**Product:** servo-driven two-finger gripper for a small classroom robot arm

**Who and why**
- Secondary schools teach pick-and-place with a small arm that has no hand.
- Pupils should see how the motion gets from the motor to the fingers.

**What it must do**
- Hold a smooth 0.2 kg part by friction, with a grip good for twice its weight.
- Take parts from 1 mm card to 50 mm blocks, up to 35 mm deep from the fingertips.
- Both fingers move equally to the centre, with parallel faces. Tips keep their height within 1 mm, for flat parts on a table.
- Go from open to shut within 0.5 s.
- Hold a part for 10 minutes.
- Survive a pupil pushing outward on the fingertips with 50 N each.

**Limits**
- Mass: 200 g.
- Room: 140 mm across the fingers' travel, 75 mm front to back, 110 mm tall, lead apart.
- Indoors, 15 to 30 °C.

**Must fit**
- Wrist: standard servo bracket behind the gripper, with four M3 screws on a 14 mm circle round an 8 mm hole. Screws enter 5 mm.
- Controller: one hobby-servo channel, 6 V, up to 2.5 A, 1 to 2 ms pulse at 50 Hz, about 90° of servo travel, three-way 2.54 mm plug. It can read the supply current, and has the fuse and stop switch.

**Volume, cost and maker**
- 50 a year.
- Bought parts and material: €35 each.
- Made by a school workshop with desktop 3D printers. No money for tooling; one technician assembles with hand tools.

The designer's answer:

**What 0.2 kg asks of the servo**

The part weighs 2 N, and I need twice that from two faces. With plastic on a smooth part at a friction of 0.25, each finger must press with 3.9 / (2 × 0.25) = 7.8 N. The other load is the pupil: 50 N outward on each tip. That one sizes the plastic.

There is one servo channel, so one motor moves both fingers. A servo per finger would also weigh about 130 g of the 200 g allowed. A screw drive would hold without current, but at 2 mm lead it needs 12.5 turns for 25 mm of travel, and the channel offers a quarter turn.

**Rack, swinging arms or crank**

Parallel arms on four pivots keep the faces parallel, but the tips travel on an arc. With 40 mm arms and 25 mm of travel they rise and fall 2 mm, against the 1 mm allowed. So the jaws slide on a straight rail.

To drive them I weigh two racks on a pinion against a double crank with two links. In 90°, 25 mm of travel needs a pinion of 16 mm radius, and it would press harder than the crank over most of the stroke. But it wants printed teeth meshing without backlash on both sides. The crank's joints need only round holes, which a drill makes true, and a pupil can read it at a glance. I take the crank and pay in force.

The crank pins sit at 22 mm and the links are 37 mm long. From 38° to 112.5° off the rail each jaw travels 29.3 mm. The worst lever is near 65°, where a jaw moves 25.9 mm per radian.

Friction takes its share. The grip acts 26 mm above the link, and the slide is guided over 20.5 mm, so each end of the guide is pressed with 1.3 times the grip. With PTFE grease at 0.15 that costs 0.39 of the grip. The link's slant costs another 0.15 × 0.64 of its pull along the rail. To get 7.8 N out I need 12 N in, and 2 × 12 × 25.9 = 620 N mm at the shaft. A hobby servo lasts at about a third of its stall torque, so I need 1.85 N m stall. That is the strong grade of the standard size, an MG958 at 6 V. A 1 N m servo would hold about half. Dry slides at 0.3 would cut the holding force from 3.9 to 2.7 N, so the grease is part of the design.

**Getting the jaws close to the shaft**

The servo stands shaft up with its long side across the rail. Laid along the rail, its case would block one of the slides: when the jaws are shut, the parts under the rail reach to 11 mm from the shaft.

Bought ball guides would save most of the friction, but two of them would eat the €35. I print the rail: 120 × 30 × 5 mm, with a 14 mm groove for a tongue on the carriage and a 5.5 mm slot through its floor. A keeper under the rail reaches up through the slot and is clamped to the carriage. Its neck is 5.2 mm high on the 5 mm rail, which leaves 0.2 mm of play. The slot's outer end is the open stop.

That play lets a jaw lean 0.2 / 20.5, or 0.56°, under a grip. I therefore toe each face in by 0.6 mm over its 41.5 mm: 0.4 mm for the play, the rest for flex. The tips meet first, then the faces come flat.

**Fifty a year, beside a warm servo**

Fifty sets at €35 are €1,750 a year, which won't pay for moulds. Everything I make is filament-printed. PLA softens near 55 °C. Holding at a third of the stall current puts 0.83 A × 6 V = 5 W into the servo, which I estimate at 58 K of warming, too much for PLA or PETG. So the controller closes until the current reaches that third, then eases back to 0.35 A. That is 2.1 W and about 24 K, or 54 °C in a warm room. PLA has nothing left there; PETG has. The slides' friction helps keep the grip at the lower current.

**Frame**

Rail, deck, cheeks and back wall are one print, deck and rail down on the bed, so the running face comes out flat. Four 4 mm webs carry the arms. A saddle round the servo and a 5.5 mm back wall tie the cheeks, and the wall takes four brass inserts and a 7.8 mm spigot for the bracket. Windows in the cheeks let the keepers through.

**Carriages and jaws**

The carriage prints standing on its outer end, so its running faces need no support. The link swings in a recess under the jaw's foot.

The jaw is an L. Printed with its face on the bed, it would bend across its layers at the root. On its side, plate and foot both bend along them. At 50 N the 4.5 mm plate sees 50 × 37.5 / (50 × 4.5² / 6) = 11 MPa above the foot. The foot is 4 mm thick, with a 2.6 mm sole under it where the clamp screw pulls. That screw takes 50 × 44.1 / 16.5 = 134 N. Two further screws form their thread through foot and carriage, and pin the jaw sideways. Their heads stand 7.3 mm proud.

The crank screws' tips rise 1.4 mm above the jaws' underside, so each jaw has a relief 2 mm deep along the other side's screw path. Without it the jaws could not shut.

**Crank and links**

The servo's spline teeth are 0.25 mm deep, which a 0.4 mm nozzle can't print. A bought aluminium horn takes the spline and sits in a pocket under the crank. Two 2 mm spring pins at 11.5 mm radius carry the torque: 1,850 / 23 = 80 N each at stall, or 18 MPa on 2.2 mm of print.

A link sees about 75 N at stall with the jaws shut. Beside its eye 16.3 mm² are left, which makes 4.6 MPa. The eyes run on flanged brass spacers, so the nuts can be tight while the pivots stay free.

**Lead, assembly and service**

The servo's case doesn't move, so no wire crosses a joint. The lead is pushed into a clip under the back wall.

The servo goes in from below, held by two screws behind and one long screw with a nut in front. Carriages go on from above and keepers from below. The crank is built up on the bench, then fitted with the servo held at 1.5 ms. The spline has 25 teeth, an odd number, so turning the crank end for end gives half-tooth steps and it lands within 3.6° of mid stroke. Links, nuts and jaws follow, all from above. It comes apart in reverse, except that crank and horn stay together, since their pins sit in blind holes.

**Check against the brief**

- Payload: missed at the tips, where the longer lever leaves 3.2 N for a 2 N part, or 1.6 times. At the middle of the jaw it is 3.9 N, with no reserve. A spring must draw the jaws together with 4 N each: that lifts the tips to 3.2 × 16 / 12 = 4.3 N, a narrow pass on guessed friction, but the servo has to open against it. That grip, and what remains of it at 0.35 A, are to be tested with a 3.9 N pull at the tips.
- Part width: met. The jaws shut fully. They open to 57 mm at the tips, or 56 mm with the 2° that the controller keeps from the stop.
- Depth: met, 40 mm above the crank screws.
- Centred motion: met by the linkage. Parallel faces: to be tested. They stand 0.83° toed in until a grip leans them back, and the slides' play allows 1.1° of yaw.
- Tip height: about 0.3 mm from play; the frame's flex is to be tested.
- Speed: a plain move meets it, 74.5° at 400°/s or 0.19 s unloaded. Feeling for a part in 5 µs steps, one a pulse, would take 3.3 s over the whole stroke, so the pupil's program gives the part's width and the controller steps only over the last 6° before it. Then 68.5° take 0.17 s and 14 steps 0.28 s, or 0.45 s together. To be tested.
- Ten-minute hold: to be tested, with the current control above. A controller that just stalls the servo will overheat it, so its program cuts the supply after 2 s above half the stall current, or 60 s above 0.4 A. That it can switch the supply by itself is for the school to confirm.
- 50 N on the tips: to be tested. The weak place is the rail wide open, where the webs end at 48 mm and the carriage reaches past 60. A carriage pushed against its stop presses on the rail's end with 50 × 60 / 19 = 158 N, 11.4 mm beyond the webs; on 73 mm³ that is 25 MPa. This counts the section as solid, so the rail's ends must be printed without sparse infill, and their added mass counted. I expect each jaw to lean some 3°.
- Mass: about 160 g with sparse infill, an estimate to be weighed. Solid prints would bring it to 200 g or more.
- Room: met, 122 × 65 × 97 mm with the jaws open and the crank at its widest.
- Wrist: the screws and spigot fit. The crank's rear end swings 4 mm behind the mounting face, 23 mm above its centre, so the bracket must end below that; to be tested. Plug: met, three-way at 2.54 mm. Supply: 6 V fits, but 2.5 A at stall is all that the channel gives, so the servo's stall current is to be measured before release. Servo travel: shut lies up to 38.5 + 3.6 = 42° from mid pulse, of 45°; 1 mm card stops the jaws 2° sooner, and whether the 5° then left press it hard enough is to be tested.
- Cost: not costed; bought parts and filament must be priced against the €35 before release. Printed slides, one hobby servo and no tooling serve it.

Two dangers remain to be designed out. The linkage is open for pupils to see, so it can pinch, with 36 to 63 N a jaw at stall before friction, and the spring's 4 N on top. The jaws pass too close over the crank for a cover, so a clear guard round the arm must keep hands out whenever the servo has power. And there is no brake, so opening the stop switch can drop the part. The spring must hold it then: 2 / (2 × 0.25) = 4 N a jaw, with the slides' friction as reserve.

Spring and guard aren't in the model that follows, and both hold up its release. The spring still needs a way past the links and the part, and a rate that gives 4 N a jaw when shut without pulling much harder when the jaws stand 58.6 mm further apart. The guard waits for the arm's reach, which the brief doesn't give, and for a way to cut the servo's power when it is opened. With the spring in, the gripper is to be weighed, the power cut on a 0.2 kg part 35 mm deep, which the slides' friction helps less than one at the tips, and the jaws blocked to see the controller cut the supply.

design.py (build123d, millimetres) builds the pieces and their assembly, and ends with product, the parts list, where each made piece names the folder of its shop programs.

FILE: design.py
"""Printed parallel gripper: one servo turns a double crank, and two links draw two jaws along a flat rail."""

from math import acos, asin, cos, degrees, radians, sin, sqrt, tan

from build123d import *


# X runs along the rail, Y to the back, Z up the servo shaft. It is drawn resting on its servo; in use its back is bolted to a wrist.

ON_FLOOR = (Align.CENTER, Align.CENTER, Align.MIN)
HANGING = (Align.CENTER, Align.CENTER, Align.MAX)

# Fits
SLIDE_PLAY = 0.2  # a side, and under the rail
SNUG_PLAY = 0.1  # a side, where pieces are pushed together
SEAT_PLAY = 0.3  # a side
RUN_CLEAR = 0.6  # between pieces that pass each other
LEAD_IN = 0.5
EDGE_BREAK = 0.4
MOUTH = 0.3  # chamfer of a screw's hole

# M3 hardware
M3 = 3
M3_PITCH = 0.5
M3_CLEAR, M3_CLOSE = 3.4, 3.2
M3_PILOT = 2.55  # the screw forms its own thread
TIP_CHAMFER = 0.35
HEAD_D = 5.6  # ISO 7045 and ISO 7046
PAN_HEAD_H, PAN_HEAD_ROUND = 2.4, 1.2
RECESS_W, RECESS_FOOT_W, RECESS_T, RECESS_DEPTH = 3.2, 1, 0.7, 1.6
FLAT_HEAD_H, FLAT_HEAD_RIM, SINK_D = 1.65, 0.35, 6.4
HEX_HEAD_H = 2  # ISO 4017
NUT_AF, NUT_BEVEL = 5.5, 0.4
LOCK_COLLAR_D = (5.2, 4.4)
NUT_H, LOCK_NUT_H = 2.4, 4
WASHER_BORE = 3.2
WASHER_D, WASHER_T = 7, 0.5
WIDE_WASHER_D, WIDE_WASHER_T = 9, 0.8
SPACER_D, SPACER_L = 4.5, 3.5  # above its flange, which has a washer's sizes
INSERT_D, INSERT_L = 4, 5

# Standard-size servo, 25-tooth spline, 49 x 10 hole pattern
SERVO_L, SERVO_W, SERVO_H = 40.2, 20.1, 36.8
SERVO_Y = -10  # middle of the case
SERVO_CORNER, SERVO_EDGE = 2, 1.5
SEAM_LEVELS, SEAM_W, SEAM_DEPTH = (5.5, 24), 0.3, 0.2
CASE_SCREW_INSET, CASE_SCREW_D, CASE_SCREW_H, CASE_SINK_D, CASE_SINK_H = 3.5, 3.4, 1.7, 3.8, 2
FLANGE_L, FLANGE_W, FLANGE_T, FLANGE_Z = 53.6, 18.6, 2.4, 26.8
FLANGE_HOLE, FLANGE_GAP, FLANGE_RIB, FLANGE_CORNER = 4.2, 2.4, 1.6, 1
SERVO_HOLES_X, SERVO_HOLES_Y = 10, 49
BOSS_D, BOSS_TOP = 13, 38.7
SHAFT_D, SHAFT_FOOT, SHAFT_PLAY = 6, 30, 0.03
SPLINE_D, SPLINE_ROOT, SPLINE_TEETH, SPLINE_TOP = 5.9, 5.4, 25, 42.9
SPLINE_TAP_DEPTH = 6.5
GROMMET_W, GROMMET_L, GROMMET_H, GROMMET_Z = 5.4, 1.8, 3.2, 4.5

# Double-arm aluminium horn, sunk in the crank and pinned to it
HORN_L, HORN_ROOT_W, HORN_TIP_W, HORN_T = 28, 6.4, 4.4, 1.8
HORN_HUB_D, HORN_FOOT, HORN_TOP, HORN_PLAY = 8.4, 39.3, 43.9, 0.02
HORN_HOLE_RADII = (7.5, 11.5)
HORN_PIN_D, HORN_PIN_L, HORN_PIN_WALL, HORN_PIN_SLIT = 2, 4, 0.4, 0.2  # ISO 8752 spring pin, as fitted

# Frame
RAIL_L, RAIL_W, RAIL_T, RAIL_TOP = 120, 30, 5, 40
RAIL_CORNER, RAIL_EDGE = 1.5, 0.6
GROOVE_W, GROOVE_DEPTH, SLOT_W = 14, 2.2, 5.5
DECK_W, DECK_T, DECK_FRONT = 30, 3, -37
DECK_EDGE = 1
WALL = 2
CHEEK_FOOT = 13.5
WEB_T, WEB_REACH = 4, 48
SEAT_L, SEAT_W = 41.3, 20.7  # takes any standard-size servo, to 40.7 x 20.1
LINING_FRONT = -20  # behind this the cheeks reach in to the servo's seat
POST_W, POST_PILOT_DEPTH = 7.6, 7.8
NOTCH_W = 3.5
WINDOW_SILL_W = 10  # the keepers pass through the cheeks when shut
BACK_IN, BACK_OUT, BACK_FOOT = 18.5, 24, 8  # the wall that ties the cheeks
MOUNT_Z, MOUNT_PCD = 19, 14  # standard servo bracket: four M3 on 14 round an 8 mm hole
SPIGOT_D, SPIGOT_H = 7.8, 1.5
CLIP_L, CLIP_FOOT = 6, 1.4  # grips the lead

# Linkage
CRANK_R = 22  # 5
LINK_L = 37
POSE_ANGLE = 74  # of the crank, from the rail
OPEN_ANGLE = 38  # the keepers' necks reach the slots' ends
OVERRUN = 5  # degrees that the crank has room for after the tips meet, to take up all play
BAR_W = 10  # crank and links
CRANK_L, CRANK_T, CRANK_Z = 56, 5, 42.4
HUB_D, HUB_FOOT = 12, 40.6
HORN_SCREW_TOP, HORN_SINK_D = 46, 6.1
HEAD_POCKET_DEPTH = 2.2
LINK_T = 3.2
EYE_D = 4.7  # runs on the spacer

# Carriage, keeper and jaw, with X measured outward from the carriage pin
CARRIAGE_IN, CARRIAGE_OUT, CARRIAGE_W, CARRIAGE_H = -14, 9, 37, 15.2
SKIRT_FOOT, SKIRT_IN = 33.5, -6.5  # the skirts clear the cheeks when shut
NOSE_W, NOSE_ROOT = 9, -7.5  # its bevels clear the crank when shut
GUIDE_IN, TONGUE_H = -11.5, 1.4  # tongue and keeper run from here to the carriage's outer end
KEEPER_W, KEEPER_T, KEEPER_CORNER, KEEPER_SCREW_X = 18, 3.2, 1, -8.5
LUG_FOOT = 46  # takes a jaw screw
SHOULDER_H = 1
EAR_Y, EAR_H, EAR_OUT = 19, 2.6, 2.5  # under the jaw's foot: they centre it and lengthen its threads
SOLE_W = 24  # under the jaw's foot, as deep as the ears
JAW_W, JAW_H, JAW_T, JAW_CORNER = 50, 41.5, 4.5, 10
JAW_FACE = -22.5
JAW_TOE = 0.6  # the tip leans in by what the slide's play and the flex give back under a grip
FOOT_OUT, FOOT_T, FOOT_CORNER, ROOT_FILLET = 6.5, 4, 3, 3.5
JAW_EDGE = 0.8
ACCESS_D = 8.5
JAW_SCREW_X, JAW_SCREW_SPAN, JAW_SCREW_PROUD = -3, 44, 7.3
CLAMP_AT = (-10, -5.5)  # a flush black screw clamps the foot beside the link, where a grip lifts it
RELIEF_W = 4.6  # lets a crank screw's tip under the jaw

# Screw lengths
LONG_SCREW_L = 35
JAW_SCREW_L, CLAMP_SCREW_L, CARRIAGE_SCREW_L, KEEPER_SCREW_L = 20, 14, 25, 14
CRANK_SCREW_L, SERVO_SCREW_L, HORN_SCREW_L = 12, 10, 8

# Three-way servo plug, 2.54 mm pitch, and its flat lead
PLUG_L, PLUG_W, PLUG_T, PLUG_PITCH = 14, 8.4, 2.8, 2.54
COLLAR_L, COLLAR_W, COLLAR_T = 4, 9.6, 3.6
PLUG_KEY, SOCKET_W, SOCKET_DEPTH = 0.7, 1, 6
PLUG_AT, PLUG_HEADING = (105, 30), -63
CORE_D = 1.4
LEAD_COURSE = [  # x, y, z, heading and twist, from the clip round under the right arm
    (22, 13, 4, -110, 60), (17, 0, 3, -60, 10), (30, -6, 1, 0, 0), (46, 5, 1, 58, 0),
    (52, 23, 1, 72, 0), (63, 48, 1, 80, 0), (64, 59, 1, 85, 0), (73, 67, 1, -12, 0), (88, 54, 1, -50, 0),
]


def pin_x(angle):
    """Distance of a carriage pin from the shaft at a crank angle."""
    return CRANK_R * cos(radians(angle)) + sqrt(LINK_L**2 - (CRANK_R * sin(radians(angle))) ** 2)


def crank_angle(x):
    """Crank angle at which a carriage pin lies that far from the shaft."""
    return degrees(acos((x**2 + CRANK_R**2 - LINK_L**2) / (2 * CRANK_R * x)))


def link_slant(angle):
    """Angle between a link and the rail at a crank angle."""
    return degrees(asin(CRANK_R * sin(radians(angle)) / LINK_L))


# Levels and places that follow from the sizes
RAIL_FOOT = RAIL_TOP - RAIL_T
DECK_FOOT = RAIL_TOP - DECK_T
FLANGE_TOP = FLANGE_Z + FLANGE_T
FRONT_HOLES_Y = SERVO_Y - SERVO_HOLES_Y / 2
REAR_HOLES_Y = SERVO_Y + SERVO_HOLES_Y / 2
CLIP_Y = (BACK_IN + BACK_OUT) / 2
NECK_W = SLOT_W - 2 * SLIDE_PLAY
KEEPER_TOP = RAIL_FOOT - SLIDE_PLAY
KEEPER_FOOT = KEEPER_TOP - KEEPER_T
CRANK_TOP = CRANK_Z + CRANK_T
LINK_Z = CRANK_TOP + WASHER_T
SPACER_TOP = LINK_Z + SPACER_L
JAW_Z = RAIL_TOP + CARRIAGE_H
SOLE_Z = JAW_Z - EAR_H
REBATE_FLOOR = SOLE_Z - SLIDE_PLAY
CLAMP_SCREW_Z = JAW_Z + FOOT_T - (SINK_D - HEAD_D) / 2 + FLAT_HEAD_RIM
CLAMP_PILOT_DEPTH = CLAMP_SCREW_L - FOOT_T - EAR_H + 3 * M3_PITCH
CRANK_SCREW_Z = CRANK_Z + HEAD_POCKET_DEPTH
RELIEF_H = CRANK_SCREW_Z + CRANK_SCREW_L + RUN_CLEAR - JAW_Z
PIN_X = pin_x(POSE_ANGLE)
TOUCH_ANGLE = crank_angle(JAW_TOE - JAW_FACE)  # the tips meet
SHUT_ANGLE = crank_angle(-JAW_FACE)  # the slides have given their play, and the faces lie flat together
STROKE = pin_x(OPEN_ANGLE) - pin_x(SHUT_ANGLE)
JAW_SCREWS = [(JAW_SCREW_X, side * JAW_SCREW_SPAN / 2) for side in (-1, 1)]
KEEPER_SCREWS = [(0, 0), (KEEPER_SCREW_X, 0)]
REAR_HOLES = [(side * SERVO_HOLES_X / 2, REAR_HOLES_Y) for side in (1, -1)]
MOUNT_FACE = Plane((0, BACK_OUT, MOUNT_Z), x_dir=(1, 0, 0), z_dir=(0, 1, 0))
MOUNT_HOLES = [MOUNT_FACE.location * place for place in PolarLocations(MOUNT_PCD / 2, 4)]
CRANK_PINS = [(side * CRANK_R, 0) for side in (1, -1)]
HORN_PINS = [(side * HORN_HOLE_RADII[-1], 0) for side in (1, -1)]
HORN_PIN_DEPTH = HORN_PIN_L - HORN_T + SNUG_PLAY
LINK_EYES = [(0, 0), (LINK_L, 0)]


def at_level(edges, z):
    """The edges that lie flat at that level."""
    return edges.filter_by_position(Axis.Z, z - 0.01, z + 0.01).filter_by(lambda e: e.bounding_box().size.Z < 0.01)


def from_below(z):
    """Place for a hole that enters upward at that level."""
    return Location((0, 0, z), (180, 0, 0))


def rims(edges, d):
    """The round edges of that diameter."""
    return edges.filter_by(GeomType.CIRCLE).filter_by(lambda e: abs(e.radius - d / 2) < 0.01)


def horn_outline(play=0.0):
    with BuildSketch() as outline:
        tip = (HORN_L - HORN_TIP_W) / 2
        root_w, tip_w = HORN_ROOT_W / 2 + play, HORN_TIP_W / 2 + play
        Polygon((-tip, -tip_w), (0, -root_w), (tip, -tip_w), (tip, tip_w), (0, root_w), (-tip, tip_w), align=None)
        with Locations((-tip, 0), (tip, 0)):
            Circle(tip_w)
        Circle(HORN_HUB_D / 2 + play)
    return outline.sketch


def spline_outline(play=0.0):
    with BuildSketch() as outline:
        step = 180 / SPLINE_TEETH
        radii = (SPLINE_D / 2 + play, SPLINE_ROOT / 2 + play)
        Polygon(*[(radii[k % 2] * cos(radians(k * step)), radii[k % 2] * sin(radians(k * step))) for k in range(2 * SPLINE_TEETH)], align=None)
    return outline.sketch


def make_frame():
    half_deck, half_rail, half_seat = DECK_W / 2, RAIL_W / 2, SEAT_W / 2
    seat_front = SERVO_Y - SEAT_L / 2
    arm_roots = [Plane.YZ.offset(half_seat), Plane.YZ.rotated((0, 0, 180)).offset(half_seat)]
    with BuildPart() as frame:
        # Channel over the servo: deck and two cheeks
        with BuildSketch(Plane.XZ.offset(-half_rail)) as channel:
            with Locations((0, CHEEK_FOOT)):
                Rectangle(DECK_W, RAIL_TOP - CHEEK_FOOT, align=(Align.CENTER, Align.MIN))
            chamfer(channel.vertices().group_by(Axis.Y)[-1], DECK_EDGE)
            with Locations((0, CHEEK_FOOT)):
                Rectangle(DECK_W - 2 * WALL, DECK_FOOT - CHEEK_FOOT, align=(Align.CENTER, Align.MIN), mode=Mode.SUBTRACT)
        extrude(amount=half_rail - DECK_FRONT)
        chamfer(at_level(frame.edges(), RAIL_TOP).sort_by(Axis.Y)[0], RAIL_EDGE)

        # Rail arms; their broken edge leaves a seam beside the deck
        with BuildPart() as arms:
            with BuildSketch(Plane.XY.offset(RAIL_FOOT)):
                RectangleRounded(RAIL_L, RAIL_W, RAIL_CORNER)
            extrude(amount=RAIL_T)
            chamfer(arms.edges().filter_by(Plane.XY), RAIL_EDGE)
            with BuildSketch(Plane.XZ), GridLocations(DECK_W, 0, 2, 1):
                Polygon((-EDGE_BREAK, RAIL_TOP), (0, RAIL_TOP - EDGE_BREAK), (EDGE_BREAK, RAIL_TOP), align=None)
            extrude(amount=half_rail, both=True, mode=Mode.SUBTRACT)

        # Four sloping webs, flush with the rail's edges
        with BuildPart():
            with BuildSketch(Plane.XZ.offset(half_rail)):
                Polygon((half_deck, CHEEK_FOOT), (WEB_REACH, RAIL_FOOT), (WEB_REACH, RAIL_FOOT + RAIL_EDGE), (half_deck, RAIL_FOOT + RAIL_EDGE), align=None)
            extrude(amount=-WEB_T)
            mirror(about=Plane.XZ)
            mirror(about=Plane.YZ)

        # Saddle round the servo, and a back wall: they carry the jaws' moment from web to web
        with BuildSketch(Plane.YZ):
            roof = RAIL_TOP - DECK_EDGE
            Polygon(
                (seat_front - WALL, DECK_FOOT), (seat_front - WALL, FLANGE_TOP), (seat_front, FLANGE_TOP), (LINING_FRONT, CHEEK_FOOT),
                (BACK_IN, CHEEK_FOOT), (BACK_IN, BACK_FOOT), (BACK_OUT, BACK_FOOT), (BACK_OUT, roof - BACK_OUT + half_rail),
                (half_rail, roof), (half_rail, DECK_FOOT), align=None)
        extrude(amount=half_deck, both=True)

        # Two posts down to the servo's front flange
        with BuildSketch(Plane.XY.offset(FLANGE_TOP)):
            with Locations([(side * SERVO_HOLES_X / 2, seat_front) for side in (-1, 1)]):
                Rectangle(POST_W, seat_front - DECK_FRONT - LEAD_IN, align=(Align.CENTER, Align.MAX))
        extrude(amount=DECK_FOOT - FLANGE_TOP)

        # Servo seat: the way in for its flanges, room for their ribs, and the pocket for its top
        with BuildSketch(Plane.XZ.offset(-BACK_IN)):
            Polygon((0, CHEEK_FOOT), (half_seat + LEAD_IN, CHEEK_FOOT), (half_seat, CHEEK_FOOT + LEAD_IN), (half_seat, FLANGE_TOP), (0, FLANGE_TOP), align=None)
            mirror(about=Plane.YZ)
            with Locations((0, FLANGE_TOP)):
                Rectangle(SERVO_HOLES_X - POST_W, FLANGE_T + SEAT_PLAY, align=(Align.CENTER, Align.MIN))
        extrude(amount=BACK_IN - DECK_FRONT, mode=Mode.SUBTRACT)
        with BuildSketch(Plane.YZ), Locations((SERVO_Y, FLANGE_TOP)):
            end = SEAT_L / 2
            Polygon((-end - LEAD_IN, 0), (end + LEAD_IN, 0), (end, LEAD_IN), (end, DECK_FOOT - FLANGE_TOP),
                    (-end, DECK_FOOT - FLANGE_TOP), (-end, LEAD_IN), align=None)
        extrude(amount=half_seat, both=True, mode=Mode.SUBTRACT)

        # Groove in each arm, which guides the carriage's tongue
        with BuildSketch(*arm_roots), Locations((0, RAIL_TOP)):
            flank = GROOVE_W / 2
            Polygon((-flank, -GROOVE_DEPTH), (flank, -GROOVE_DEPTH), (flank, -EDGE_BREAK), (flank + EDGE_BREAK, 0),
                    (-flank - EDGE_BREAK, 0), (-flank, -EDGE_BREAK), align=None)
        extrude(amount=RAIL_L / 2 - half_seat, mode=Mode.SUBTRACT)

        # Slot for the keeper's neck; its outer end is the open stop
        with BuildSketch(Plane.XY.offset(RAIL_FOOT)):
            slot_out = pin_x(OPEN_ANGLE) + NECK_W / 2
            SlotOverall(2 * slot_out, SLOT_W)
            Rectangle(SEAT_W, SLOT_W, mode=Mode.SUBTRACT)
        extrude(amount=RAIL_T, mode=Mode.SUBTRACT)

        # Windows for the keepers and their screws' heads
        with BuildSketch(*arm_roots):
            jamb, sill, knee = KEEPER_W / 2 + RUN_CLEAR, WINDOW_SILL_W / 2, KEEPER_FOOT - RUN_CLEAR
            Polygon((-sill, knee - jamb + sill), (sill, knee - jamb + sill), (jamb, knee), (jamb, RAIL_FOOT), (-jamb, RAIL_FOOT), (-jamb, knee), align=None)
        extrude(amount=half_deck - half_seat, mode=Mode.SUBTRACT)

        # Open notches for the front servo screws
        with BuildSketch(Plane.XY.offset(RAIL_TOP)):
            with Locations([(side * SERVO_HOLES_X / 2, DECK_FRONT) for side in (-1, 1)]):
                SlotCenterToCenter(2 * (FRONT_HOLES_Y - DECK_FRONT), NOTCH_W, rotation=90)
        extrude(amount=FLANGE_TOP - RAIL_TOP, mode=Mode.SUBTRACT)

        # Bore that centres the servo's boss, and pilots for its rear screws
        with Locations(from_below(DECK_FOOT)):
            CounterSinkHole(BOSS_D / 2 + SEAT_PLAY, BOSS_D / 2 + SEAT_PLAY + LEAD_IN, DECK_T, 90)
        with Locations([Pos(x, y) * from_below(FLANGE_TOP) for x, y in REAR_HOLES]):
            CounterSinkHole(M3_PILOT / 2, M3_PILOT / 2 + MOUTH, POST_PILOT_DEPTH, 90)

        # Wrist flange on the back wall, for a standard servo bracket: a spigot and four M3 inserts
        with Locations(MOUNT_FACE):
            Cylinder(SPIGOT_D / 2, SPIGOT_H, align=ON_FLOOR)
        chamfer(frame.edges().group_by(Axis.Y)[-1], EDGE_BREAK)
        with Locations(MOUNT_HOLES):
            CounterSinkHole(INSERT_D / 2, INSERT_D / 2 + MOUTH, BACK_OUT - BACK_IN, 90)

        # Clip under the back wall: the lead is pushed up into its slit on edge
        with BuildSketch(Plane.YZ.offset(half_deck)), Locations((CLIP_Y, CLIP_FOOT)):
            Rectangle(BACK_OUT - BACK_IN, BACK_FOOT - CLIP_FOOT, align=(Align.CENTER, Align.MIN))
            slit, deep = CORE_D / 2, GROMMET_Z + 1.5 * CORE_D + SNUG_PLAY - CLIP_FOOT
            Polygon((-slit - LEAD_IN, 0), (slit + LEAD_IN, 0), (slit, LEAD_IN), (slit, deep), (-slit, deep), (-slit, LEAD_IN), align=None, mode=Mode.SUBTRACT)
        extrude(amount=-CLIP_L)
    return frame.part


def make_carriage():
    half, reach, way = CARRIAGE_W / 2, JAW_W / 2, RAIL_W / 2 + RUN_CLEAR
    with BuildPart() as carriage:
        # Block that rides on the rail's two lands, with a skirt over each edge
        with BuildSketch(Plane.YZ.offset(SKIRT_IN)):
            Polygon((0, RAIL_TOP), (way, RAIL_TOP), (way, SKIRT_FOOT + LEAD_IN), (way + LEAD_IN, SKIRT_FOOT), (half, SKIRT_FOOT), (half, JAW_Z), (0, JAW_Z), align=None)
            mirror(about=Plane.YZ)
        extrude(amount=CARRIAGE_OUT - SKIRT_IN)

        # Nose, bevelled to clear the crank
        with BuildSketch(Plane.XY.offset(RAIL_TOP)):
            Polygon((SKIRT_IN, 0), (SKIRT_IN, half), (NOSE_ROOT, half), (CARRIAGE_IN, NOSE_W / 2), (CARRIAGE_IN, 0), align=None)
            mirror(about=Plane.XZ)
        extrude(amount=CARRIAGE_H)

        # Tongue that runs in the groove, forked to take the keeper's neck
        with BuildSketch(Plane.XY.offset(RAIL_TOP)):
            with Locations((GUIDE_IN, 0)):
                Rectangle(CARRIAGE_OUT - GUIDE_IN, GROOVE_W - 2 * SLIDE_PLAY, align=(Align.MIN, Align.CENTER))
            SlotCenterPoint((GUIDE_IN, 0), (0, 0), NECK_W + 2 * SNUG_PLAY, mode=Mode.SUBTRACT)
        extrude(amount=-TONGUE_H)
        fork = at_level(carriage.edges(), RAIL_TOP - TONGUE_H).filter_by(lambda e: abs(e.center().Y) < NECK_W / 2 + 2 * SNUG_PLAY and e.center().X < NECK_W)
        chamfer(fork, MOUTH)

        # Lugs for the jaw screws, under the foot's overhang
        with BuildSketch(Plane.XY.offset(LUG_FOOT)):
            Polygon((SKIRT_IN, half), (CARRIAGE_OUT, half), (CARRIAGE_OUT - reach + half, reach), (SKIRT_IN, reach), align=None)
            mirror(about=Plane.XZ)
        extrude(amount=JAW_Z - LUG_FOOT)

        # A shoulder and two sloping rebates place the jaw, which seats on its sole alone
        with Locations((CARRIAGE_OUT, 0, JAW_Z)):
            Box(CARRIAGE_OUT - FOOT_OUT - SNUG_PLAY, CARRIAGE_W, SHOULDER_H, align=(Align.MAX, Align.CENTER, Align.MIN))
        chamfer(at_level(carriage.edges(), JAW_Z + SHOULDER_H).group_by(Axis.X)[0], EDGE_BREAK)
        with BuildSketch(Plane.YZ.offset(CARRIAGE_IN)):
            top = JAW_Z + SHOULDER_H
            Polygon((EAR_Y, REBATE_FLOOR), (reach, REBATE_FLOOR), (reach, top), (EAR_Y - top + REBATE_FLOOR, top), align=None)
            mirror(about=Plane.YZ)
        extrude(amount=CARRIAGE_OUT - CARRIAGE_IN, mode=Mode.SUBTRACT)

        # Bed for the jaw's sole; the ridges beside it stay clear of the foot
        with BuildSketch(Plane.YZ.offset(CARRIAGE_IN)):
            bed, ridge = SOLE_W / 2 + RUN_CLEAR, JAW_Z - SLIDE_PLAY
            Polygon((0, SOLE_Z), (bed, SOLE_Z), (bed + ridge - SOLE_Z, ridge), (half, ridge), (half, JAW_Z), (0, JAW_Z), align=None)
            mirror(about=Plane.YZ)
        extrude(amount=FOOT_OUT + SNUG_PLAY - CARRIAGE_IN, mode=Mode.SUBTRACT)

        # Room for the link to swing under the jaw, from its flattest to its steepest
        with BuildSketch(Plane.XY.offset(CRANK_TOP)):
            for slant in (link_slant(OPEN_ANGLE), link_slant(90)):
                SlotCenterPoint(Vector(-LINK_L / 2, 0).rotate(Axis.Z, -slant), (0, 0), BAR_W + 2 * RUN_CLEAR)
        extrude(amount=JAW_Z - CRANK_TOP, mode=Mode.SUBTRACT)

        # Seat of the insert for the pivot screw, which clamps the keeper and then stands as a stud for the link
        with Locations(from_below(RAIL_TOP)):
            CounterSinkHole(M3_CLOSE / 2, M3_CLOSE / 2 + MOUTH, CRANK_TOP - RAIL_TOP, 90)
        with Locations((0, 0, CRANK_TOP)):
            CounterSinkHole(INSERT_D / 2, INSERT_D / 2 + MOUTH, INSERT_L, 90)

        # Pilots for the keeper screw, the jaw screws and the clamp screw
        with Locations(Pos(KEEPER_SCREW_X, 0) * from_below(RAIL_TOP)):
            CounterSinkHole(M3_PILOT / 2, M3_PILOT / 2 + MOUTH, CRANK_TOP - RAIL_TOP, 90)
        with Locations([(x, y, REBATE_FLOOR) for x, y in JAW_SCREWS]):
            CounterSinkHole(M3_PILOT / 2, M3_PILOT / 2 + MOUTH, counter_sink_angle=90)
        with Locations((*CLAMP_AT, SOLE_Z)):
            CounterSinkHole(M3_PILOT / 2, M3_PILOT / 2 + MOUTH, CLAMP_PILOT_DEPTH, 90)
    return carriage.part


def make_keeper():
    """Holds a carriage down from under the rail. Its neck is clamped to the carriage through the slot, and its height sets the play"""
    with BuildPart() as keeper:
        with BuildSketch(Plane.XY.offset(KEEPER_FOOT)), Locations((GUIDE_IN, 0)):
            RectangleRounded(CARRIAGE_OUT - GUIDE_IN, KEEPER_W, KEEPER_CORNER, align=(Align.MIN, Align.CENTER))
        extrude(amount=KEEPER_T)
        chamfer(keeper.edges().group_by(Axis.Z)[0], EDGE_BREAK)

        with BuildSketch(Plane.XY.offset(KEEPER_TOP)), Locations(((GUIDE_IN + NECK_W / 2) / 2, 0)):
            SlotOverall(NECK_W / 2 - GUIDE_IN, NECK_W)
        extrude(amount=RAIL_TOP - KEEPER_TOP)
        chamfer(keeper.edges().group_by(Axis.Z)[-1], SLIDE_PLAY)

        with Locations(from_below(KEEPER_FOOT)), Locations(KEEPER_SCREWS):
            CounterSinkHole(M3_CLOSE / 2, M3_CLOSE / 2 + MOUTH, counter_sink_angle=90)
    return keeper.part


def make_jaw():
    with BuildPart() as jaw:
        # Grip plate, toed in, and foot
        with BuildSketch(Plane.XZ) as section:
            back = JAW_FACE + JAW_T
            Polygon((JAW_FACE, 0), (FOOT_OUT, 0), (FOOT_OUT, FOOT_T), (back, FOOT_T), (back - JAW_TOE, JAW_H), (JAW_FACE - JAW_TOE, JAW_H), align=None)
            fillet(section.vertices().sort_by_distance((back, FOOT_T))[0], ROOT_FILLET)
        extrude(amount=JAW_W / 2, both=True)
        fillet(jaw.edges().filter_by(Axis.X).group_by(Axis.Z)[-1], JAW_CORNER)
        fillet(jaw.edges().filter_by(Axis.Z).group_by(Axis.X)[-1], FOOT_CORNER)
        fillet(at_level(jaw.edges(), FOOT_T).group_by(Axis.X)[-1], JAW_EDGE)  # runs on round the foot and up the plate's back

        # Ears, which lie in the carriage's rebates
        with BuildSketch(Plane.YZ.offset(SKIRT_IN)):
            Polygon((EAR_Y, -EAR_H), (JAW_W / 2, -EAR_H), (JAW_W / 2, 0), (EAR_Y - EAR_H, 0), align=None)
            mirror(about=Plane.YZ)
        extrude(amount=EAR_OUT - SKIRT_IN)

        # Sole, from the plate to the heel: it spreads the clamp screw's pull over the foot
        with BuildPart():
            with BuildSketch(Plane.YZ.offset(JAW_FACE)):
                Polygon((0, -EAR_H), (SOLE_W / 2, -EAR_H), (SOLE_W / 2 + EAR_H, 0), (0, 0), align=None)
                mirror(about=Plane.YZ)
            extrude(amount=FOOT_OUT - JAW_FACE)
            with BuildSketch(Plane.XZ):
                Polygon((back, -EAR_H), (FOOT_OUT, -EAR_H), (FOOT_OUT, 0), (back - EAR_H, 0), align=None)
            extrude(amount=JAW_W / 2, both=True, mode=Mode.INTERSECT)

        # Relief along the way of the other jaw's crank screw
        start = Vector(JAW_FACE - RELIEF_W / 2, -CRANK_R)
        end = Vector(JAW_FACE, 0) - Vector(CRANK_R, 0).rotate(Axis.Z, TOUCH_ANGLE + OVERRUN)
        with BuildSketch():
            SlotCenterPoint((start + end) / 2, end, RELIEF_W)
        extrude(amount=RELIEF_H, mode=Mode.SUBTRACT)

        # Hole round the link's lock nut, and the clamp screw's seat.
        # The two proud screws go in once the foot is clamped: their formed threads pin it to the lugs without play.
        with Locations((0, 0, FOOT_T)):
            CounterSinkHole(ACCESS_D / 2, ACCESS_D / 2 + LEAD_IN, counter_sink_angle=90)
            with Locations(CLAMP_AT):
                CounterSinkHole(M3_CLEAR / 2, SINK_D / 2, counter_sink_angle=90)
            with Locations(JAW_SCREWS):
                CounterSinkHole(M3_PILOT / 2, M3_PILOT / 2 + MOUTH, counter_sink_angle=90)
    return jaw.part


def make_crank():
    with BuildPart() as crank:
        with BuildSketch(Plane.XY.offset(CRANK_Z)):
            SlotOverall(CRANK_L, BAR_W)
        extrude(amount=CRANK_T)
        chamfer(crank.edges().filter_by(Plane.XY), EDGE_BREAK)

        # Hub, flaring out of the bar's sides
        flare = (HUB_D - BAR_W) / 2 + EDGE_BREAK
        with BuildSketch(Plane.XZ):
            Polygon((0, HUB_FOOT), (HUB_D / 2, HUB_FOOT), (HUB_D / 2, CRANK_Z), (HUB_D / 2 - flare, CRANK_Z + flare), (0, CRANK_Z + flare), align=None)
        revolve(axis=Axis.Z)

        # The horn is pushed into this pocket, and a spring pin through each arm carries the torque without play
        extrude(Plane.XY.offset(HUB_FOOT) * horn_outline(SNUG_PLAY), amount=HORN_TOP - HUB_FOOT, mode=Mode.SUBTRACT)
        chamfer(rims(at_level(crank.edges(), HUB_FOOT), HORN_HUB_D + 2 * SNUG_PLAY), MOUTH)
        with Locations([(x, y, HORN_TOP) for x, y in HORN_PINS]):
            Cylinder(HORN_PIN_D / 2, HORN_PIN_DEPTH, align=ON_FLOOR, mode=Mode.SUBTRACT)

        # Sunk seat of the horn screw
        seat_top = HORN_SCREW_TOP - FLAT_HEAD_H + (HORN_SINK_D - M3) / 2
        with Locations((0, 0, seat_top)):
            CounterSinkHole(M3_CLEAR / 2, HORN_SINK_D / 2, counter_sink_angle=90)
            Cylinder(HORN_SINK_D / 2, CRANK_TOP - seat_top, align=ON_FLOOR, mode=Mode.SUBTRACT)

        # The crank screws' hexagon heads are pushed into the underside, and can't turn
        with BuildSketch(Plane.XY.offset(CRANK_Z)), Locations(CRANK_PINS):
            RegularPolygon(NUT_AF / 2 + SNUG_PLAY, 6, major_radius=False)
        extrude(amount=HEAD_POCKET_DEPTH, mode=Mode.SUBTRACT)
        with Locations(from_below(CRANK_SCREW_Z)), Locations(CRANK_PINS):
            CounterSinkHole(M3_CLOSE / 2, M3_CLOSE / 2 + MOUTH, counter_sink_angle=90)
    return crank.part


def make_link():
    with BuildPart() as link:
        with BuildSketch(), Locations((LINK_L / 2, 0)):
            SlotCenterToCenter(LINK_L, BAR_W)
        extrude(amount=LINK_T)
        with Locations(LINK_EYES):
            Hole(EYE_D / 2)
        chamfer(link.edges().filter_by(Plane.XY), EDGE_BREAK)
    return link.part


def make_servo_case():
    with BuildPart() as case:
        with BuildSketch(), Locations((0, SERVO_Y)):
            RectangleRounded(SERVO_W, SERVO_L, SERVO_CORNER)
        extrude(amount=SERVO_H)
        fillet(case.edges().filter_by(Plane.XY), SERVO_EDGE)

        # Seams between bottom cover, middle case and gear cap
        with BuildSketch(*[Plane.XY.offset(z) for z in SEAM_LEVELS]), Locations((0, SERVO_Y)):
            Rectangle(SERVO_W, SERVO_L)
            RectangleRounded(SERVO_W - 2 * SEAM_DEPTH, SERVO_L - 2 * SEAM_DEPTH, SERVO_CORNER - SEAM_DEPTH, mode=Mode.SUBTRACT)
        extrude(amount=SEAM_W, mode=Mode.SUBTRACT)

        # Flanges with open holes, and their ribs
        with BuildSketch(Plane.XY.offset(FLANGE_Z)), Locations((0, SERVO_Y)):
            RectangleRounded(FLANGE_W, FLANGE_L, FLANGE_CORNER)
            with GridLocations(SERVO_HOLES_X, SERVO_HOLES_Y, 2, 2):
                Circle(FLANGE_HOLE / 2, mode=Mode.SUBTRACT)
            with GridLocations(SERVO_HOLES_X, FLANGE_L, 2, 2):
                Rectangle(FLANGE_GAP, FLANGE_L - SERVO_HOLES_Y, mode=Mode.SUBTRACT)
        extrude(amount=FLANGE_T)
        with BuildSketch(Plane.YZ), Locations((SERVO_Y, FLANGE_TOP)):
            Polygon((-FLANGE_L / 2, 0), (FLANGE_L / 2, 0), (SERVO_L / 2, FLANGE_T), (-SERVO_L / 2, FLANGE_T), align=None)
        extrude(amount=FLANGE_RIB / 2, both=True)

        # Bearing boss
        with Locations((0, 0, SERVO_H)):
            Cylinder(BOSS_D / 2, BOSS_TOP - SERVO_H, align=ON_FLOOR)
        chamfer(case.edges().group_by(Axis.Z)[-1], LEAD_IN)
        with Locations((0, 0, SHAFT_FOOT)):
            Cylinder(SHAFT_D / 2 + SHAFT_PLAY, BOSS_TOP - SHAFT_FOOT, align=ON_FLOOR, mode=Mode.SUBTRACT)

        # Heads of the four case screws, sunk in the bottom cover
        with Locations((0, SERVO_Y)), GridLocations(SERVO_W - 2 * CASE_SCREW_INSET, SERVO_L - 2 * CASE_SCREW_INSET, 2, 2):
            Cylinder(CASE_SINK_D / 2, CASE_SINK_H, align=ON_FLOOR, mode=Mode.SUBTRACT)
            with Locations((0, 0, CASE_SINK_H)):
                Cylinder(CASE_SCREW_D / 2, CASE_SCREW_H, align=HANGING)
            for turn in (0, 90):
                Box(CASE_SCREW_D * 0.6, RECESS_T, CASE_SINK_H, rotation=(0, 0, turn), mode=Mode.SUBTRACT)

        # Grommet of the lead
        with BuildSketch(Plane.XZ.offset(-SERVO_Y - SERVO_L / 2)), Locations((0, GROMMET_Z)):
            RectangleRounded(GROMMET_W, GROMMET_H, CORE_D / 2)
        extrude(amount=-GROMMET_L)
    return case.part


def make_servo_output():
    with BuildPart() as output:
        with Locations((0, 0, SHAFT_FOOT)):
            Cylinder(SHAFT_D / 2, BOSS_TOP - SHAFT_FOOT, align=ON_FLOOR)
        extrude(Plane.XY.offset(BOSS_TOP) * spline_outline(), amount=SPLINE_TOP - BOSS_TOP)
        with Locations((0, 0, SPLINE_TOP)):
            Hole(M3 / 2, SPLINE_TAP_DEPTH)
    return output.part


def make_horn():
    with BuildPart() as horn:
        extrude(Plane.XY.offset(HORN_TOP) * horn_outline(), amount=-HORN_T)
        with Locations((0, 0, HORN_FOOT)):
            Cylinder(HORN_HUB_D / 2, HORN_TOP - HORN_FOOT, align=ON_FLOOR)
        extrude(Plane.XY.offset(HORN_FOOT) * spline_outline(HORN_PLAY), amount=SPLINE_TOP - HORN_FOOT, mode=Mode.SUBTRACT)
        with Locations((0, 0, HORN_TOP)):
            Hole(WASHER_BORE / 2)
            with Locations([(side * x, 0) for side in (-1, 1) for x in HORN_HOLE_RADII]):
                Hole(HORN_PIN_D / 2)
    return horn.part


def make_plug():
    with BuildPart() as plug:
        with Locations((0, 0, COLLAR_T / 2)):
            Box(PLUG_L, PLUG_W, PLUG_T, align=(Align.MIN, Align.CENTER, Align.CENTER))
            Box(COLLAR_L, COLLAR_W, COLLAR_T, align=(Align.MIN, Align.CENTER, Align.CENTER))
        chamfer(plug.edges().filter_by(Axis.X).group_by(Axis.X)[-1].group_by(Axis.Z)[-1], PLUG_KEY)  # keys it in its socket
        with Locations((PLUG_L, 0, COLLAR_T / 2)), GridLocations(0, PLUG_PITCH, 1, 3):
            Box(SOCKET_DEPTH, SOCKET_W, SOCKET_W, align=(Align.MAX, Align.CENTER, Align.CENTER), mode=Mode.SUBTRACT)
    return plug.part


def cross_recess(top):
    with BuildPart() as recess:
        with BuildSketch(Plane.XZ, Plane.YZ), Locations((0, top)):
            Polygon((-RECESS_W / 2, 0), (-RECESS_FOOT_W / 2, -RECESS_DEPTH), (RECESS_FOOT_W / 2, -RECESS_DEPTH), (RECESS_W / 2, 0), align=None)
        extrude(amount=RECESS_T / 2, both=True)
    return recess.part


def make_flat_screw(length):
    """Countersunk screw, ISO 7046 or DIN 7500 M; the head's top is at z = 0."""
    with BuildPart() as screw:
        with BuildSketch(Plane.XZ):
            Polygon((0, 0), (0, -length), (M3 / 2 - TIP_CHAMFER, -length), (M3 / 2, TIP_CHAMFER - length),
                    (M3 / 2, -FLAT_HEAD_H), (HEAD_D / 2, -FLAT_HEAD_RIM), (HEAD_D / 2, 0), align=None)
        revolve(axis=Axis.Z)
        add(cross_recess(0), mode=Mode.SUBTRACT)
    return screw.part


def make_pan_screw(length, washer=0.0):
    """Pan head screw, ISO 7045 or DIN 7500 C; the head, or its captive washer, bears at z = 0."""
    with BuildPart() as screw:
        Cylinder(HEAD_D / 2, washer + PAN_HEAD_H, align=ON_FLOOR)
        fillet(screw.edges().group_by(Axis.Z)[-1], PAN_HEAD_ROUND)
        if washer:
            Cylinder(WASHER_D / 2, washer, align=ON_FLOOR)
        Cylinder(M3 / 2, length - washer, align=HANGING)
        chamfer(screw.edges().group_by(Axis.Z)[0], TIP_CHAMFER)
        add(cross_recess(washer + PAN_HEAD_H), mode=Mode.SUBTRACT)
    return screw.part


def make_hex_screw(length):
    """Hexagon head screw, ISO 4017; the head bears at z = 0."""
    with BuildPart() as screw:
        add(make_nut(HEX_HEAD_H))
        with Locations((0, 0, HEX_HEAD_H)):
            Cylinder(M3 / 2, HEX_HEAD_H + length, align=HANGING)
        chamfer(screw.edges().group_by(Axis.Z)[0], TIP_CHAMFER)
    return screw.part


def make_nut(height, collar=0.0):
    """Hexagon nut; a lock nut's collar holds its nylon ring."""
    with BuildPart() as nut:
        with BuildSketch():
            RegularPolygon(NUT_AF / 2, 6, major_radius=False)
        extrude(amount=height)
        with BuildSketch(Plane.XZ):
            corner = NUT_AF / 2 + NUT_BEVEL / tan(radians(40))
            Polygon((0, 0), (NUT_AF / 2, 0), (corner, NUT_BEVEL), (corner, height - NUT_BEVEL), (NUT_AF / 2, height), (0, height), align=None)
        revolve(axis=Axis.Z, mode=Mode.INTERSECT)
        if collar:
            with Locations((0, 0, height)):
                Cone(LOCK_COLLAR_D[0] / 2, LOCK_COLLAR_D[1] / 2, collar, align=ON_FLOOR)
        Hole(M3 / 2)
    return nut.part


def make_ring(d, height):
    """Washer on an M3 screw."""
    with BuildPart() as ring:
        Cylinder(d / 2, height, align=ON_FLOOR)
        Hole(WASHER_BORE / 2)
    return ring.part


def make_spacer():
    """Flanged tube that a link's eye runs on; the pivot's nut clamps it."""
    with BuildPart() as spacer:
        Cylinder(WASHER_D / 2, WASHER_T, align=ON_FLOOR)
        Cylinder(SPACER_D / 2, WASHER_T + SPACER_L, align=ON_FLOOR)
        Hole(WASHER_BORE / 2)
    return spacer.part


def make_insert():
    with BuildPart() as insert:
        Cylinder(INSERT_D / 2, INSERT_L, align=HANGING)
        Hole(M3 / 2)
    return insert.part


def make_spring_pin():
    with BuildPart() as pin:
        Cylinder(HORN_PIN_D / 2, HORN_PIN_L, align=ON_FLOOR)
        chamfer(pin.edges().filter_by(Plane.XY), HORN_PIN_WALL / 2)
        Hole(HORN_PIN_D / 2 - HORN_PIN_WALL)
        Box(HORN_PIN_D, HORN_PIN_SLIT, HORN_PIN_L, align=(Align.MIN, Align.CENTER, Align.MIN), mode=Mode.SUBTRACT)
    return pin.part


def bought_screw(name, length, grams, head=0.0, finish="zinc steel", forming=False):
    """An M3 screw whose thread runs from head to length below its origin; one that is forming rolls its own thread, which locks it."""
    thread = {"male": True, "d": M3, "pitch": -M3_PITCH if forming else M3_PITCH, "from": [0, 0, -head], "to": [0, 0, -length]}
    return {"bought": name, "material": "steel", "finish": finish, "grams": grams, "threads": [thread]}


def lead_core(lane):
    """Way of one core of the flat lead: lane 1 lies left of the middle, seen toward the plug, and uppermost in the clip."""
    grommet = (0, SERVO_Y + SERVO_L / 2 + GROMMET_L, GROMMET_Z, 90, 0)
    clip = [(x, CLIP_Y, GROMMET_Z, 0, 90) for x in (DECK_W / 2 - CLIP_L - LEAD_IN, DECK_W / 2 + LEAD_IN)]
    stations = [(*station, CORE_D) for station in (grommet, *clip, *LEAD_COURSE)] + [(*PLUG_AT, COLLAR_T / 2, PLUG_HEADING, 0, PLUG_PITCH)]
    way = []
    for x, y, z, heading, twist, pitch in stations:
        dx, dy = cos(radians(heading)), sin(radians(heading))
        across, rise = lane * pitch * cos(radians(twist)), lane * pitch * sin(radians(twist))
        way.append(["frame", [x - across * dy, y + across * dx, z + rise], [dx, dy, 0]])
    return way


if __name__ == "__main__":
    frame, carriage, keeper, jaw, crank, link = make_frame(), make_carriage(), make_keeper(), make_jaw(), make_crank(), make_link()
    servo_case, servo_output, horn, plug = make_servo_case(), make_servo_output(), make_horn(), make_plug()
    jaw_screw, clamp_screw, horn_screw = map(make_flat_screw, (JAW_SCREW_L, CLAMP_SCREW_L, HORN_SCREW_L))
    carriage_screw, keeper_screw, long_screw = map(make_pan_screw, (CARRIAGE_SCREW_L, KEEPER_SCREW_L, LONG_SCREW_L))
    servo_screw, crank_screw = make_pan_screw(SERVO_SCREW_L, washer=WASHER_T), make_hex_screw(CRANK_SCREW_L)
    nut, lock_nut = make_nut(NUT_H), make_nut(NUT_H, LOCK_NUT_H - NUT_H)
    washer, wide_washer = make_ring(WASHER_D, WASHER_T), make_ring(WIDE_WASHER_D, WIDE_WASHER_T)
    spacer, insert, horn_pin = make_spacer(), make_insert(), make_spring_pin()

    # Each pair is right, then left: the rear crank pin drives the right carriage
    sides = [Rot(0, 0, 0), Rot(0, 0, 180)]
    turned = Rot(0, 0, POSE_ANGLE)
    upside_down = Rot(180, 0, 0)
    slides = [side * Pos(PIN_X, 0, 0) for side in sides]
    crank_pins = [turned * Pos(x, y, 0) for x, y in CRANK_PINS]
    front_hole = Pos(SERVO_HOLES_X / 2, FRONT_HOLES_Y, 0)

    def up(z):
        return Pos(0, 0, z)

    assembly = Compound(children=[
        Location() * frame,  # Frame-1
        Location() * servo_case,  # Servo case-1
        turned * servo_output,  # Servo output-1
        Pos(*PLUG_AT, 0) * Rot(0, 0, PLUG_HEADING) * plug,  # Plug-1
        front_hole * up(RAIL_TOP) * long_screw,  # Long screw-1
        front_hole * up(FLANGE_Z) * upside_down * lock_nut,  # Servo nut-1
        *[Pos(x, y, FLANGE_Z) * upside_down * servo_screw for x, y in REAR_HOLES],  # Servo screw
        *[place * insert for place in MOUNT_HOLES],  # Mount insert
        turned * horn,  # Horn-1
        turned * crank,  # Crank-1
        turned * up(HORN_SCREW_TOP) * horn_screw,  # Horn screw-1
        *[turned * Pos(x, y, HORN_TOP - HORN_T) * horn_pin for x, y in HORN_PINS],  # Horn pin
        *[place * up(CRANK_SCREW_Z) * upside_down * crank_screw for place in crank_pins],  # Crank screw
        *[place * up(CRANK_TOP) * spacer for place in crank_pins + slides],  # Pivot spacer
        *[place * up(LINK_Z) * Rot(0, 0, -POSE_ANGLE - link_slant(POSE_ANGLE)) * link for place in (crank_pins[0], crank_pins[1] * sides[1])],  # Link
        *[place * up(SPACER_TOP) * washer for place in crank_pins[:1] + slides],  # Washer
        crank_pins[1] * up(SPACER_TOP) * wide_washer,  # Wide washer-1
        crank_pins[0] * up(SPACER_TOP + WASHER_T) * nut,  # Crank nut-1
        crank_pins[1] * up(SPACER_TOP + WIDE_WASHER_T) * nut,  # Crank nut-2
        *[place * carriage for place in slides],  # Carriage
        *[place * up(CRANK_TOP) * insert for place in slides],  # Pivot insert
        *[place * keeper for place in slides],  # Keeper
        *[place * up(KEEPER_FOOT) * upside_down * carriage_screw for place in slides],  # Carriage screw
        *[place * Pos(KEEPER_SCREW_X, 0, KEEPER_FOOT) * upside_down * keeper_screw for place in slides],  # Keeper screw
        *[place * up(SPACER_TOP + WASHER_T) * lock_nut for place in slides],  # Lock nut
        *[place * up(JAW_Z) * jaw for place in slides],  # Jaw
        *[place * Pos(*CLAMP_AT, CLAMP_SCREW_Z) * clamp_screw for place in slides],  # Clamp screw
        *[place * Pos(x, y, JAW_Z + FOOT_T + JAW_SCREW_PROUD) * jaw_screw for place in slides for x, y in JAW_SCREWS],  # Jaw screw
    ])

    BLACK = {"material": "PETG", "finish": "black plastic"}
    BRASS = {"material": "brass", "finish": "brass"}
    STALL_TORQUE, LASTING_TORQUE = 1.85, 0.62  # N m at 6 V; the lasting torque is taken as a third of the stall torque
    GRIP_FORCE = 7.8  # N at the middle of a jaw, at the lasting torque and the worst angle, with greased slides; it holds twice the payload
    HAND_FORCE = 50  # N
    PATCH = "with nylon locking patch"
    FORMING_PAN = "DIN 7500 C thread-forming pan head screw"
    FORMING_FLAT = "DIN 7500 M thread-forming countersunk cross-head screw"
    SERVO = f"standard-size metal-gear hobby servo MG958 6 V 2.5 A stall {STALL_TORQUE} N m"
    Z, X = [0, 0, 1], [1, 0, 0]
    UP, DOWN = [0, 0, 1], [0, 0, -1]
    crank_pin_at = [list((place * up(LINK_Z + LINK_T / 2)).position) for place in crank_pins]
    carriage_pin_at = [list((place * up(LINK_Z + LINK_T / 2)).position) for place in slides]
    pin_range = [POSE_ANGLE + link_slant(POSE_ANGLE) - angle - link_slant(angle) for angle in (SHUT_ANGLE, OPEN_ANGLE)]
    slide_range = [pin_x(SHUT_ANGLE) - PIN_X, pin_x(OPEN_ANGLE) - PIN_X]

    def copies(name, *numbers):
        return [f"{name}-{n}" for n in numbers]

    def put(names, way, travel):
        return {"put": names, "from": way, "travel": travel}

    product = {
        "name": "Servo-driven two-finger parallel gripper",
        "yearly": 50,
        "pieces": {
            "Frame": {"folder": "frame", **BLACK},
            "Carriage": {"folder": "carriage", **BLACK},
            "Keeper": {"folder": "keeper", **BLACK},
            "Jaw": {"folder": "jaw", **BLACK},
            "Link": {"folder": "link", **BLACK},
            "Crank": {"folder": "crank", "material": "PETG", "finish": "#c8cc28 plastic"},
            "Servo case": {"bought": SERVO, "material": "ABS", "finish": "black plastic", "grams": 62},
            "Servo output": {"bought": SERVO, **BRASS, "grams": 3,
                             "threads": [{"male": False, "d": M3, "pitch": M3_PITCH, "from": [0, 0, SPLINE_TOP], "to": [0, 0, SPLINE_TOP - SPLINE_TAP_DEPTH]}]},
            "Horn": {"bought": "aluminium double-arm servo horn 25T 28 mm", "material": "aluminium 6061-T6", "finish": "black anodised aluminium", "grams": 0.8},
            "Plug": {"bought": "DC supply and signal plug of the servo lead, three-way 2.54 mm, 6 V 3 A", "material": "PA6", "finish": "black plastic", "grams": 0.5},
            "Long screw": {"bought": f"ISO7045 M3x{LONG_SCREW_L}"},
            "Carriage screw": {"bought": f"ISO7045 M3x{CARRIAGE_SCREW_L}"},
            "Keeper screw": bought_screw(f"{FORMING_PAN} M3x{KEEPER_SCREW_L}", KEEPER_SCREW_L, 1, forming=True),
            "Servo screw": bought_screw(f"{FORMING_PAN} M3x{SERVO_SCREW_L} with captive washer", SERVO_SCREW_L - WASHER_T, 0.9, forming=True),
            "Jaw screw": bought_screw(f"{FORMING_FLAT} M3x{JAW_SCREW_L}", JAW_SCREW_L, 1.1, FLAT_HEAD_H, forming=True),
            "Clamp screw": bought_screw(f"{FORMING_FLAT} M3x{CLAMP_SCREW_L}", CLAMP_SCREW_L, 0.8, FLAT_HEAD_H, "blackened steel", forming=True),
            "Crank screw": bought_screw(f"ISO 4017 8.8 hexagon head screw M3x{CRANK_SCREW_L} {PATCH}", CRANK_SCREW_L, 0.9),
            "Horn screw": bought_screw(f"ISO 7046 8.8 countersunk cross-head screw M3x{HORN_SCREW_L} {PATCH}", HORN_SCREW_L, 0.5, FLAT_HEAD_H, "brass"),
            "Horn pin": {"bought": f"ISO 8752 slotted spring pin {HORN_PIN_D}x{HORN_PIN_L}", "material": "spring steel", "finish": "blackened steel", "grams": 0.06},
            "Crank nut": {"bought": "ISO4032 M3"},
            "Servo nut": {"bought": "ISO10511 M3"},
            "Lock nut": {"bought": "ISO10511 M3"},
            "Washer": {"bought": "ISO7089 M3"},
            "Wide washer": {"bought": "ISO 7093 wide washer M3", "material": "steel", "finish": "zinc steel", "grams": 0.35},
            "Pivot spacer": {"bought": f"flanged brass spacer {WASHER_BORE} x {SPACER_D} x {SPACER_L}, flange {WASHER_D} x {WASHER_T}", **BRASS, "grams": 0.36},
            **{name: {"bought": f"INSERT M3x{INSERT_L}"} for name in ("Mount insert", "Pivot insert")},
        },
        "bodies": {
            "frame": ["Frame-1", "Servo case-1"],
            "crank": ["Servo output-1", "Horn-1", "Crank-1", "Horn screw-1", "Washer-1", "Wide washer-1", *copies("Crank screw", 1, 2),
                      *copies("Horn pin", 1, 2), *copies("Pivot spacer", 1, 2), *copies("Crank nut", 1, 2)],
            "right link": ["Link-1"],
            "left link": ["Link-2"],
            **{name: [f"Carriage-{n}", f"Keeper-{n}", f"Jaw-{n}", f"Carriage screw-{n}", f"Keeper screw-{n}", f"Clamp screw-{n}", f"Lock nut-{n}",
                      f"Pivot insert-{n}", f"Washer-{n + 1}", f"Pivot spacer-{n + 2}", *copies("Jaw screw", 2 * n - 1, 2 * n)]
               for n, name in ((1, "right jaw"), (2, "left jaw"))},
        },
        "joins": [
            *[[pin, name, "press"] for pin in copies("Horn pin", 1, 2) for name in ("Horn-1", "Crank-1")],
            *[[name, "Frame-1", "press"] for name in copies("Mount insert", 1, 2, 3, 4)],  # the inserts are set hot
            *[[f"Pivot insert-{n}", f"Carriage-{n}", "press"] for n in (1, 2)],
        ],
        "joints": [
            {"name": "crank", "type": "hinge", "on": "frame", "moves": "crank", "at": [0, 0, BOSS_TOP], "axis": Z, "range": [OPEN_ANGLE - POSE_ANGLE, SHUT_ANGLE - POSE_ANGLE]},
            {"name": "rear crank pin", "type": "hinge", "on": "crank", "moves": "right link", "at": crank_pin_at[0], "axis": Z, "range": pin_range},
            {"name": "front crank pin", "type": "hinge", "on": "crank", "moves": "left link", "at": crank_pin_at[1], "axis": Z, "range": pin_range},
            {"name": "right slide", "type": "slide", "on": "frame", "moves": "right jaw", "at": [PIN_X, 0, RAIL_TOP], "axis": X, "range": slide_range},
            {"name": "left slide", "type": "slide", "on": "frame", "moves": "left jaw", "at": [-PIN_X, 0, RAIL_TOP], "axis": [-1, 0, 0], "range": slide_range},
        ],
        "stops": [
            {"joint": "crank", "at": OPEN_ANGLE - POSE_ANGLE, "between": ["Keeper-1", "Frame-1"]},
            {"joint": "crank", "at": SHUT_ANGLE - POSE_ANGLE, "between": ["Jaw-1", "Jaw-2"]},  # the tips meet first, and then rock the slides through their play
        ],
        "loops": [
            {"between": ["right link", "right jaw"], "at": carriage_pin_at[0], "axis": Z},
            {"between": ["left link", "left jaw"], "at": carriage_pin_at[1], "axis": Z},
        ],
        "drives": [{"joint": "crank", "by": ["Servo case-1", "Servo output-1"], "rated": LASTING_TORQUE, "peak": STALL_TORQUE, "speed": 400, "brake": False}],
        "tools": [{"on": "Jaw-1", "at": [PIN_X + JAW_FACE - JAW_TOE / 2, 0, JAW_Z + JAW_H / 2], "payload_kg": 0.2}],
        # One rail: 6 V from the host robot's servo supply, 0.5 A running and up to 2.5 A stalled; its fuse and stop switch are the host's.
        # Brown is ground, red is 6 V, and yellow is the 1 to 2 ms pulse at 50 Hz. All three run from the plug to the board in the servo,
        # whose bridge drives the motor and whose input reads the 5 kilohm potentiometer on the output gear. There is no brake.
        # The servo reports nothing, so the host must read this rail's current, which follows the torque (0.1 ohm shunt, INA219):
        # it closes in steps of 5 microseconds until the mean is a third of the stall current, then eases the pulse back and holds at 0.35 A,
        # where the slides' friction keeps the grip and the servo stays cool. It cuts the rail after 2 s above half the stall current, or 60 s above 0.4 A.
        "cables": [{"d": CORE_D, "finish": finish, "through": lead_core(lane)} for lane, finish in ((1, "#3a2420 plastic"), (0, "#d8402c plastic"), (-1, "#e0b020 plastic"))],
        "order": [
            put(["Frame-1"], UP, 40),
            put(copies("Mount insert", 1, 2, 3, 4), [0, 1, 0], 15),
            put(["Servo case-1", "Servo output-1"], DOWN, 50),
            put(["Plug-1"], UP, 20),  # it comes crimped to the servo's lead
            put(copies("Servo screw", 1, 2), DOWN, 35),
            put(["Long screw-1"], UP, 40),
            put(["Servo nut-1"], DOWN, 25),
            *[{"group": f"slide {n}", "steps": [put([f"Carriage-{n}"], UP, 25), put([f"Pivot insert-{n}"], UP, 20)]} for n in (1, 2)],
            *[put([f"@slide {n}"], UP, 25) for n in (1, 2)],  # lands, groove, slot and the rail's underside get PTFE grease first
            put(copies("Keeper", 1, 2), DOWN, 30),
            put(copies("Keeper screw", 1, 2), DOWN, 30),
            put(copies("Carriage screw", 1, 2), DOWN, 35),
            {"group": "crank", "steps": [
                put(["Crank-1"], UP, 20),
                put(["Horn-1"], DOWN, 20),
                put(copies("Horn pin", 1, 2), DOWN, 20),
                put(copies("Crank screw", 1, 2), DOWN, 20),
            ]},
            # The servo is held at 1.5 ms and the crank goes on as drawn, at mid stroke, to the nearest tooth.
            # At its first start the host finds both ends by the current, and from then on keeps 2 degrees short of the open one.
            put(["@crank"], UP, 25),
            put(["Horn screw-1"], UP, 25),
            put(copies("Pivot spacer", 1, 2, 3, 4), UP, 20),
            put(copies("Link", 1, 2), UP, 20),  # with greased eyes
            put(["Wide washer-1", *copies("Washer", 1, 2, 3)], UP, 20),
            put([*copies("Crank nut", 1, 2), *copies("Lock nut", 1, 2)], UP, 20),
            put(copies("Jaw", 1, 2), UP, 20),
            put(copies("Clamp screw", 1, 2), UP, 25),
            put(copies("Jaw screw", 1, 2, 3, 4), UP, 25),
        ],
        "show": [
            {"move": {"crank": OPEN_ANGLE - POSE_ANGLE}, "seconds": 1.3},
            {"move": {"crank": TOUCH_ANGLE - POSE_ANGLE}, "seconds": 2},
            {"move": {"crank": OPEN_ANGLE - POSE_ANGLE}, "seconds": 1.6},
            {"move": {"crank": 0}, "seconds": 1.1},
        ],
        "carries": [{"on": copies("Jaw", 1, 2), "newtons": 2}],
        "stands": False,
        "mounted": ["Frame-1"],  # in use, bolted to a wrist
        "part_of": "small robot arm",
        "spec": {
            "grams": 160,
            "volts": 6,
            "mates": [["Frame-1", f"PCD {MOUNT_PCD}"]],
            "work": [{"drive": "crank", "by": "motor", "out": "right slide", "travel": STROKE, "newtons": 2 * GRIP_FORCE, "rated": 1000 * LASTING_TORQUE}],
            "loads": [{"on": f"Jaw-{n}", "newtons": HAND_FORCE, "way": [side, 0, 0], "at": [side * (PIN_X + JAW_FACE - JAW_TOE), 0, JAW_Z + JAW_H]} for n, side in ((1, 1), (2, -1))],
        },
    }
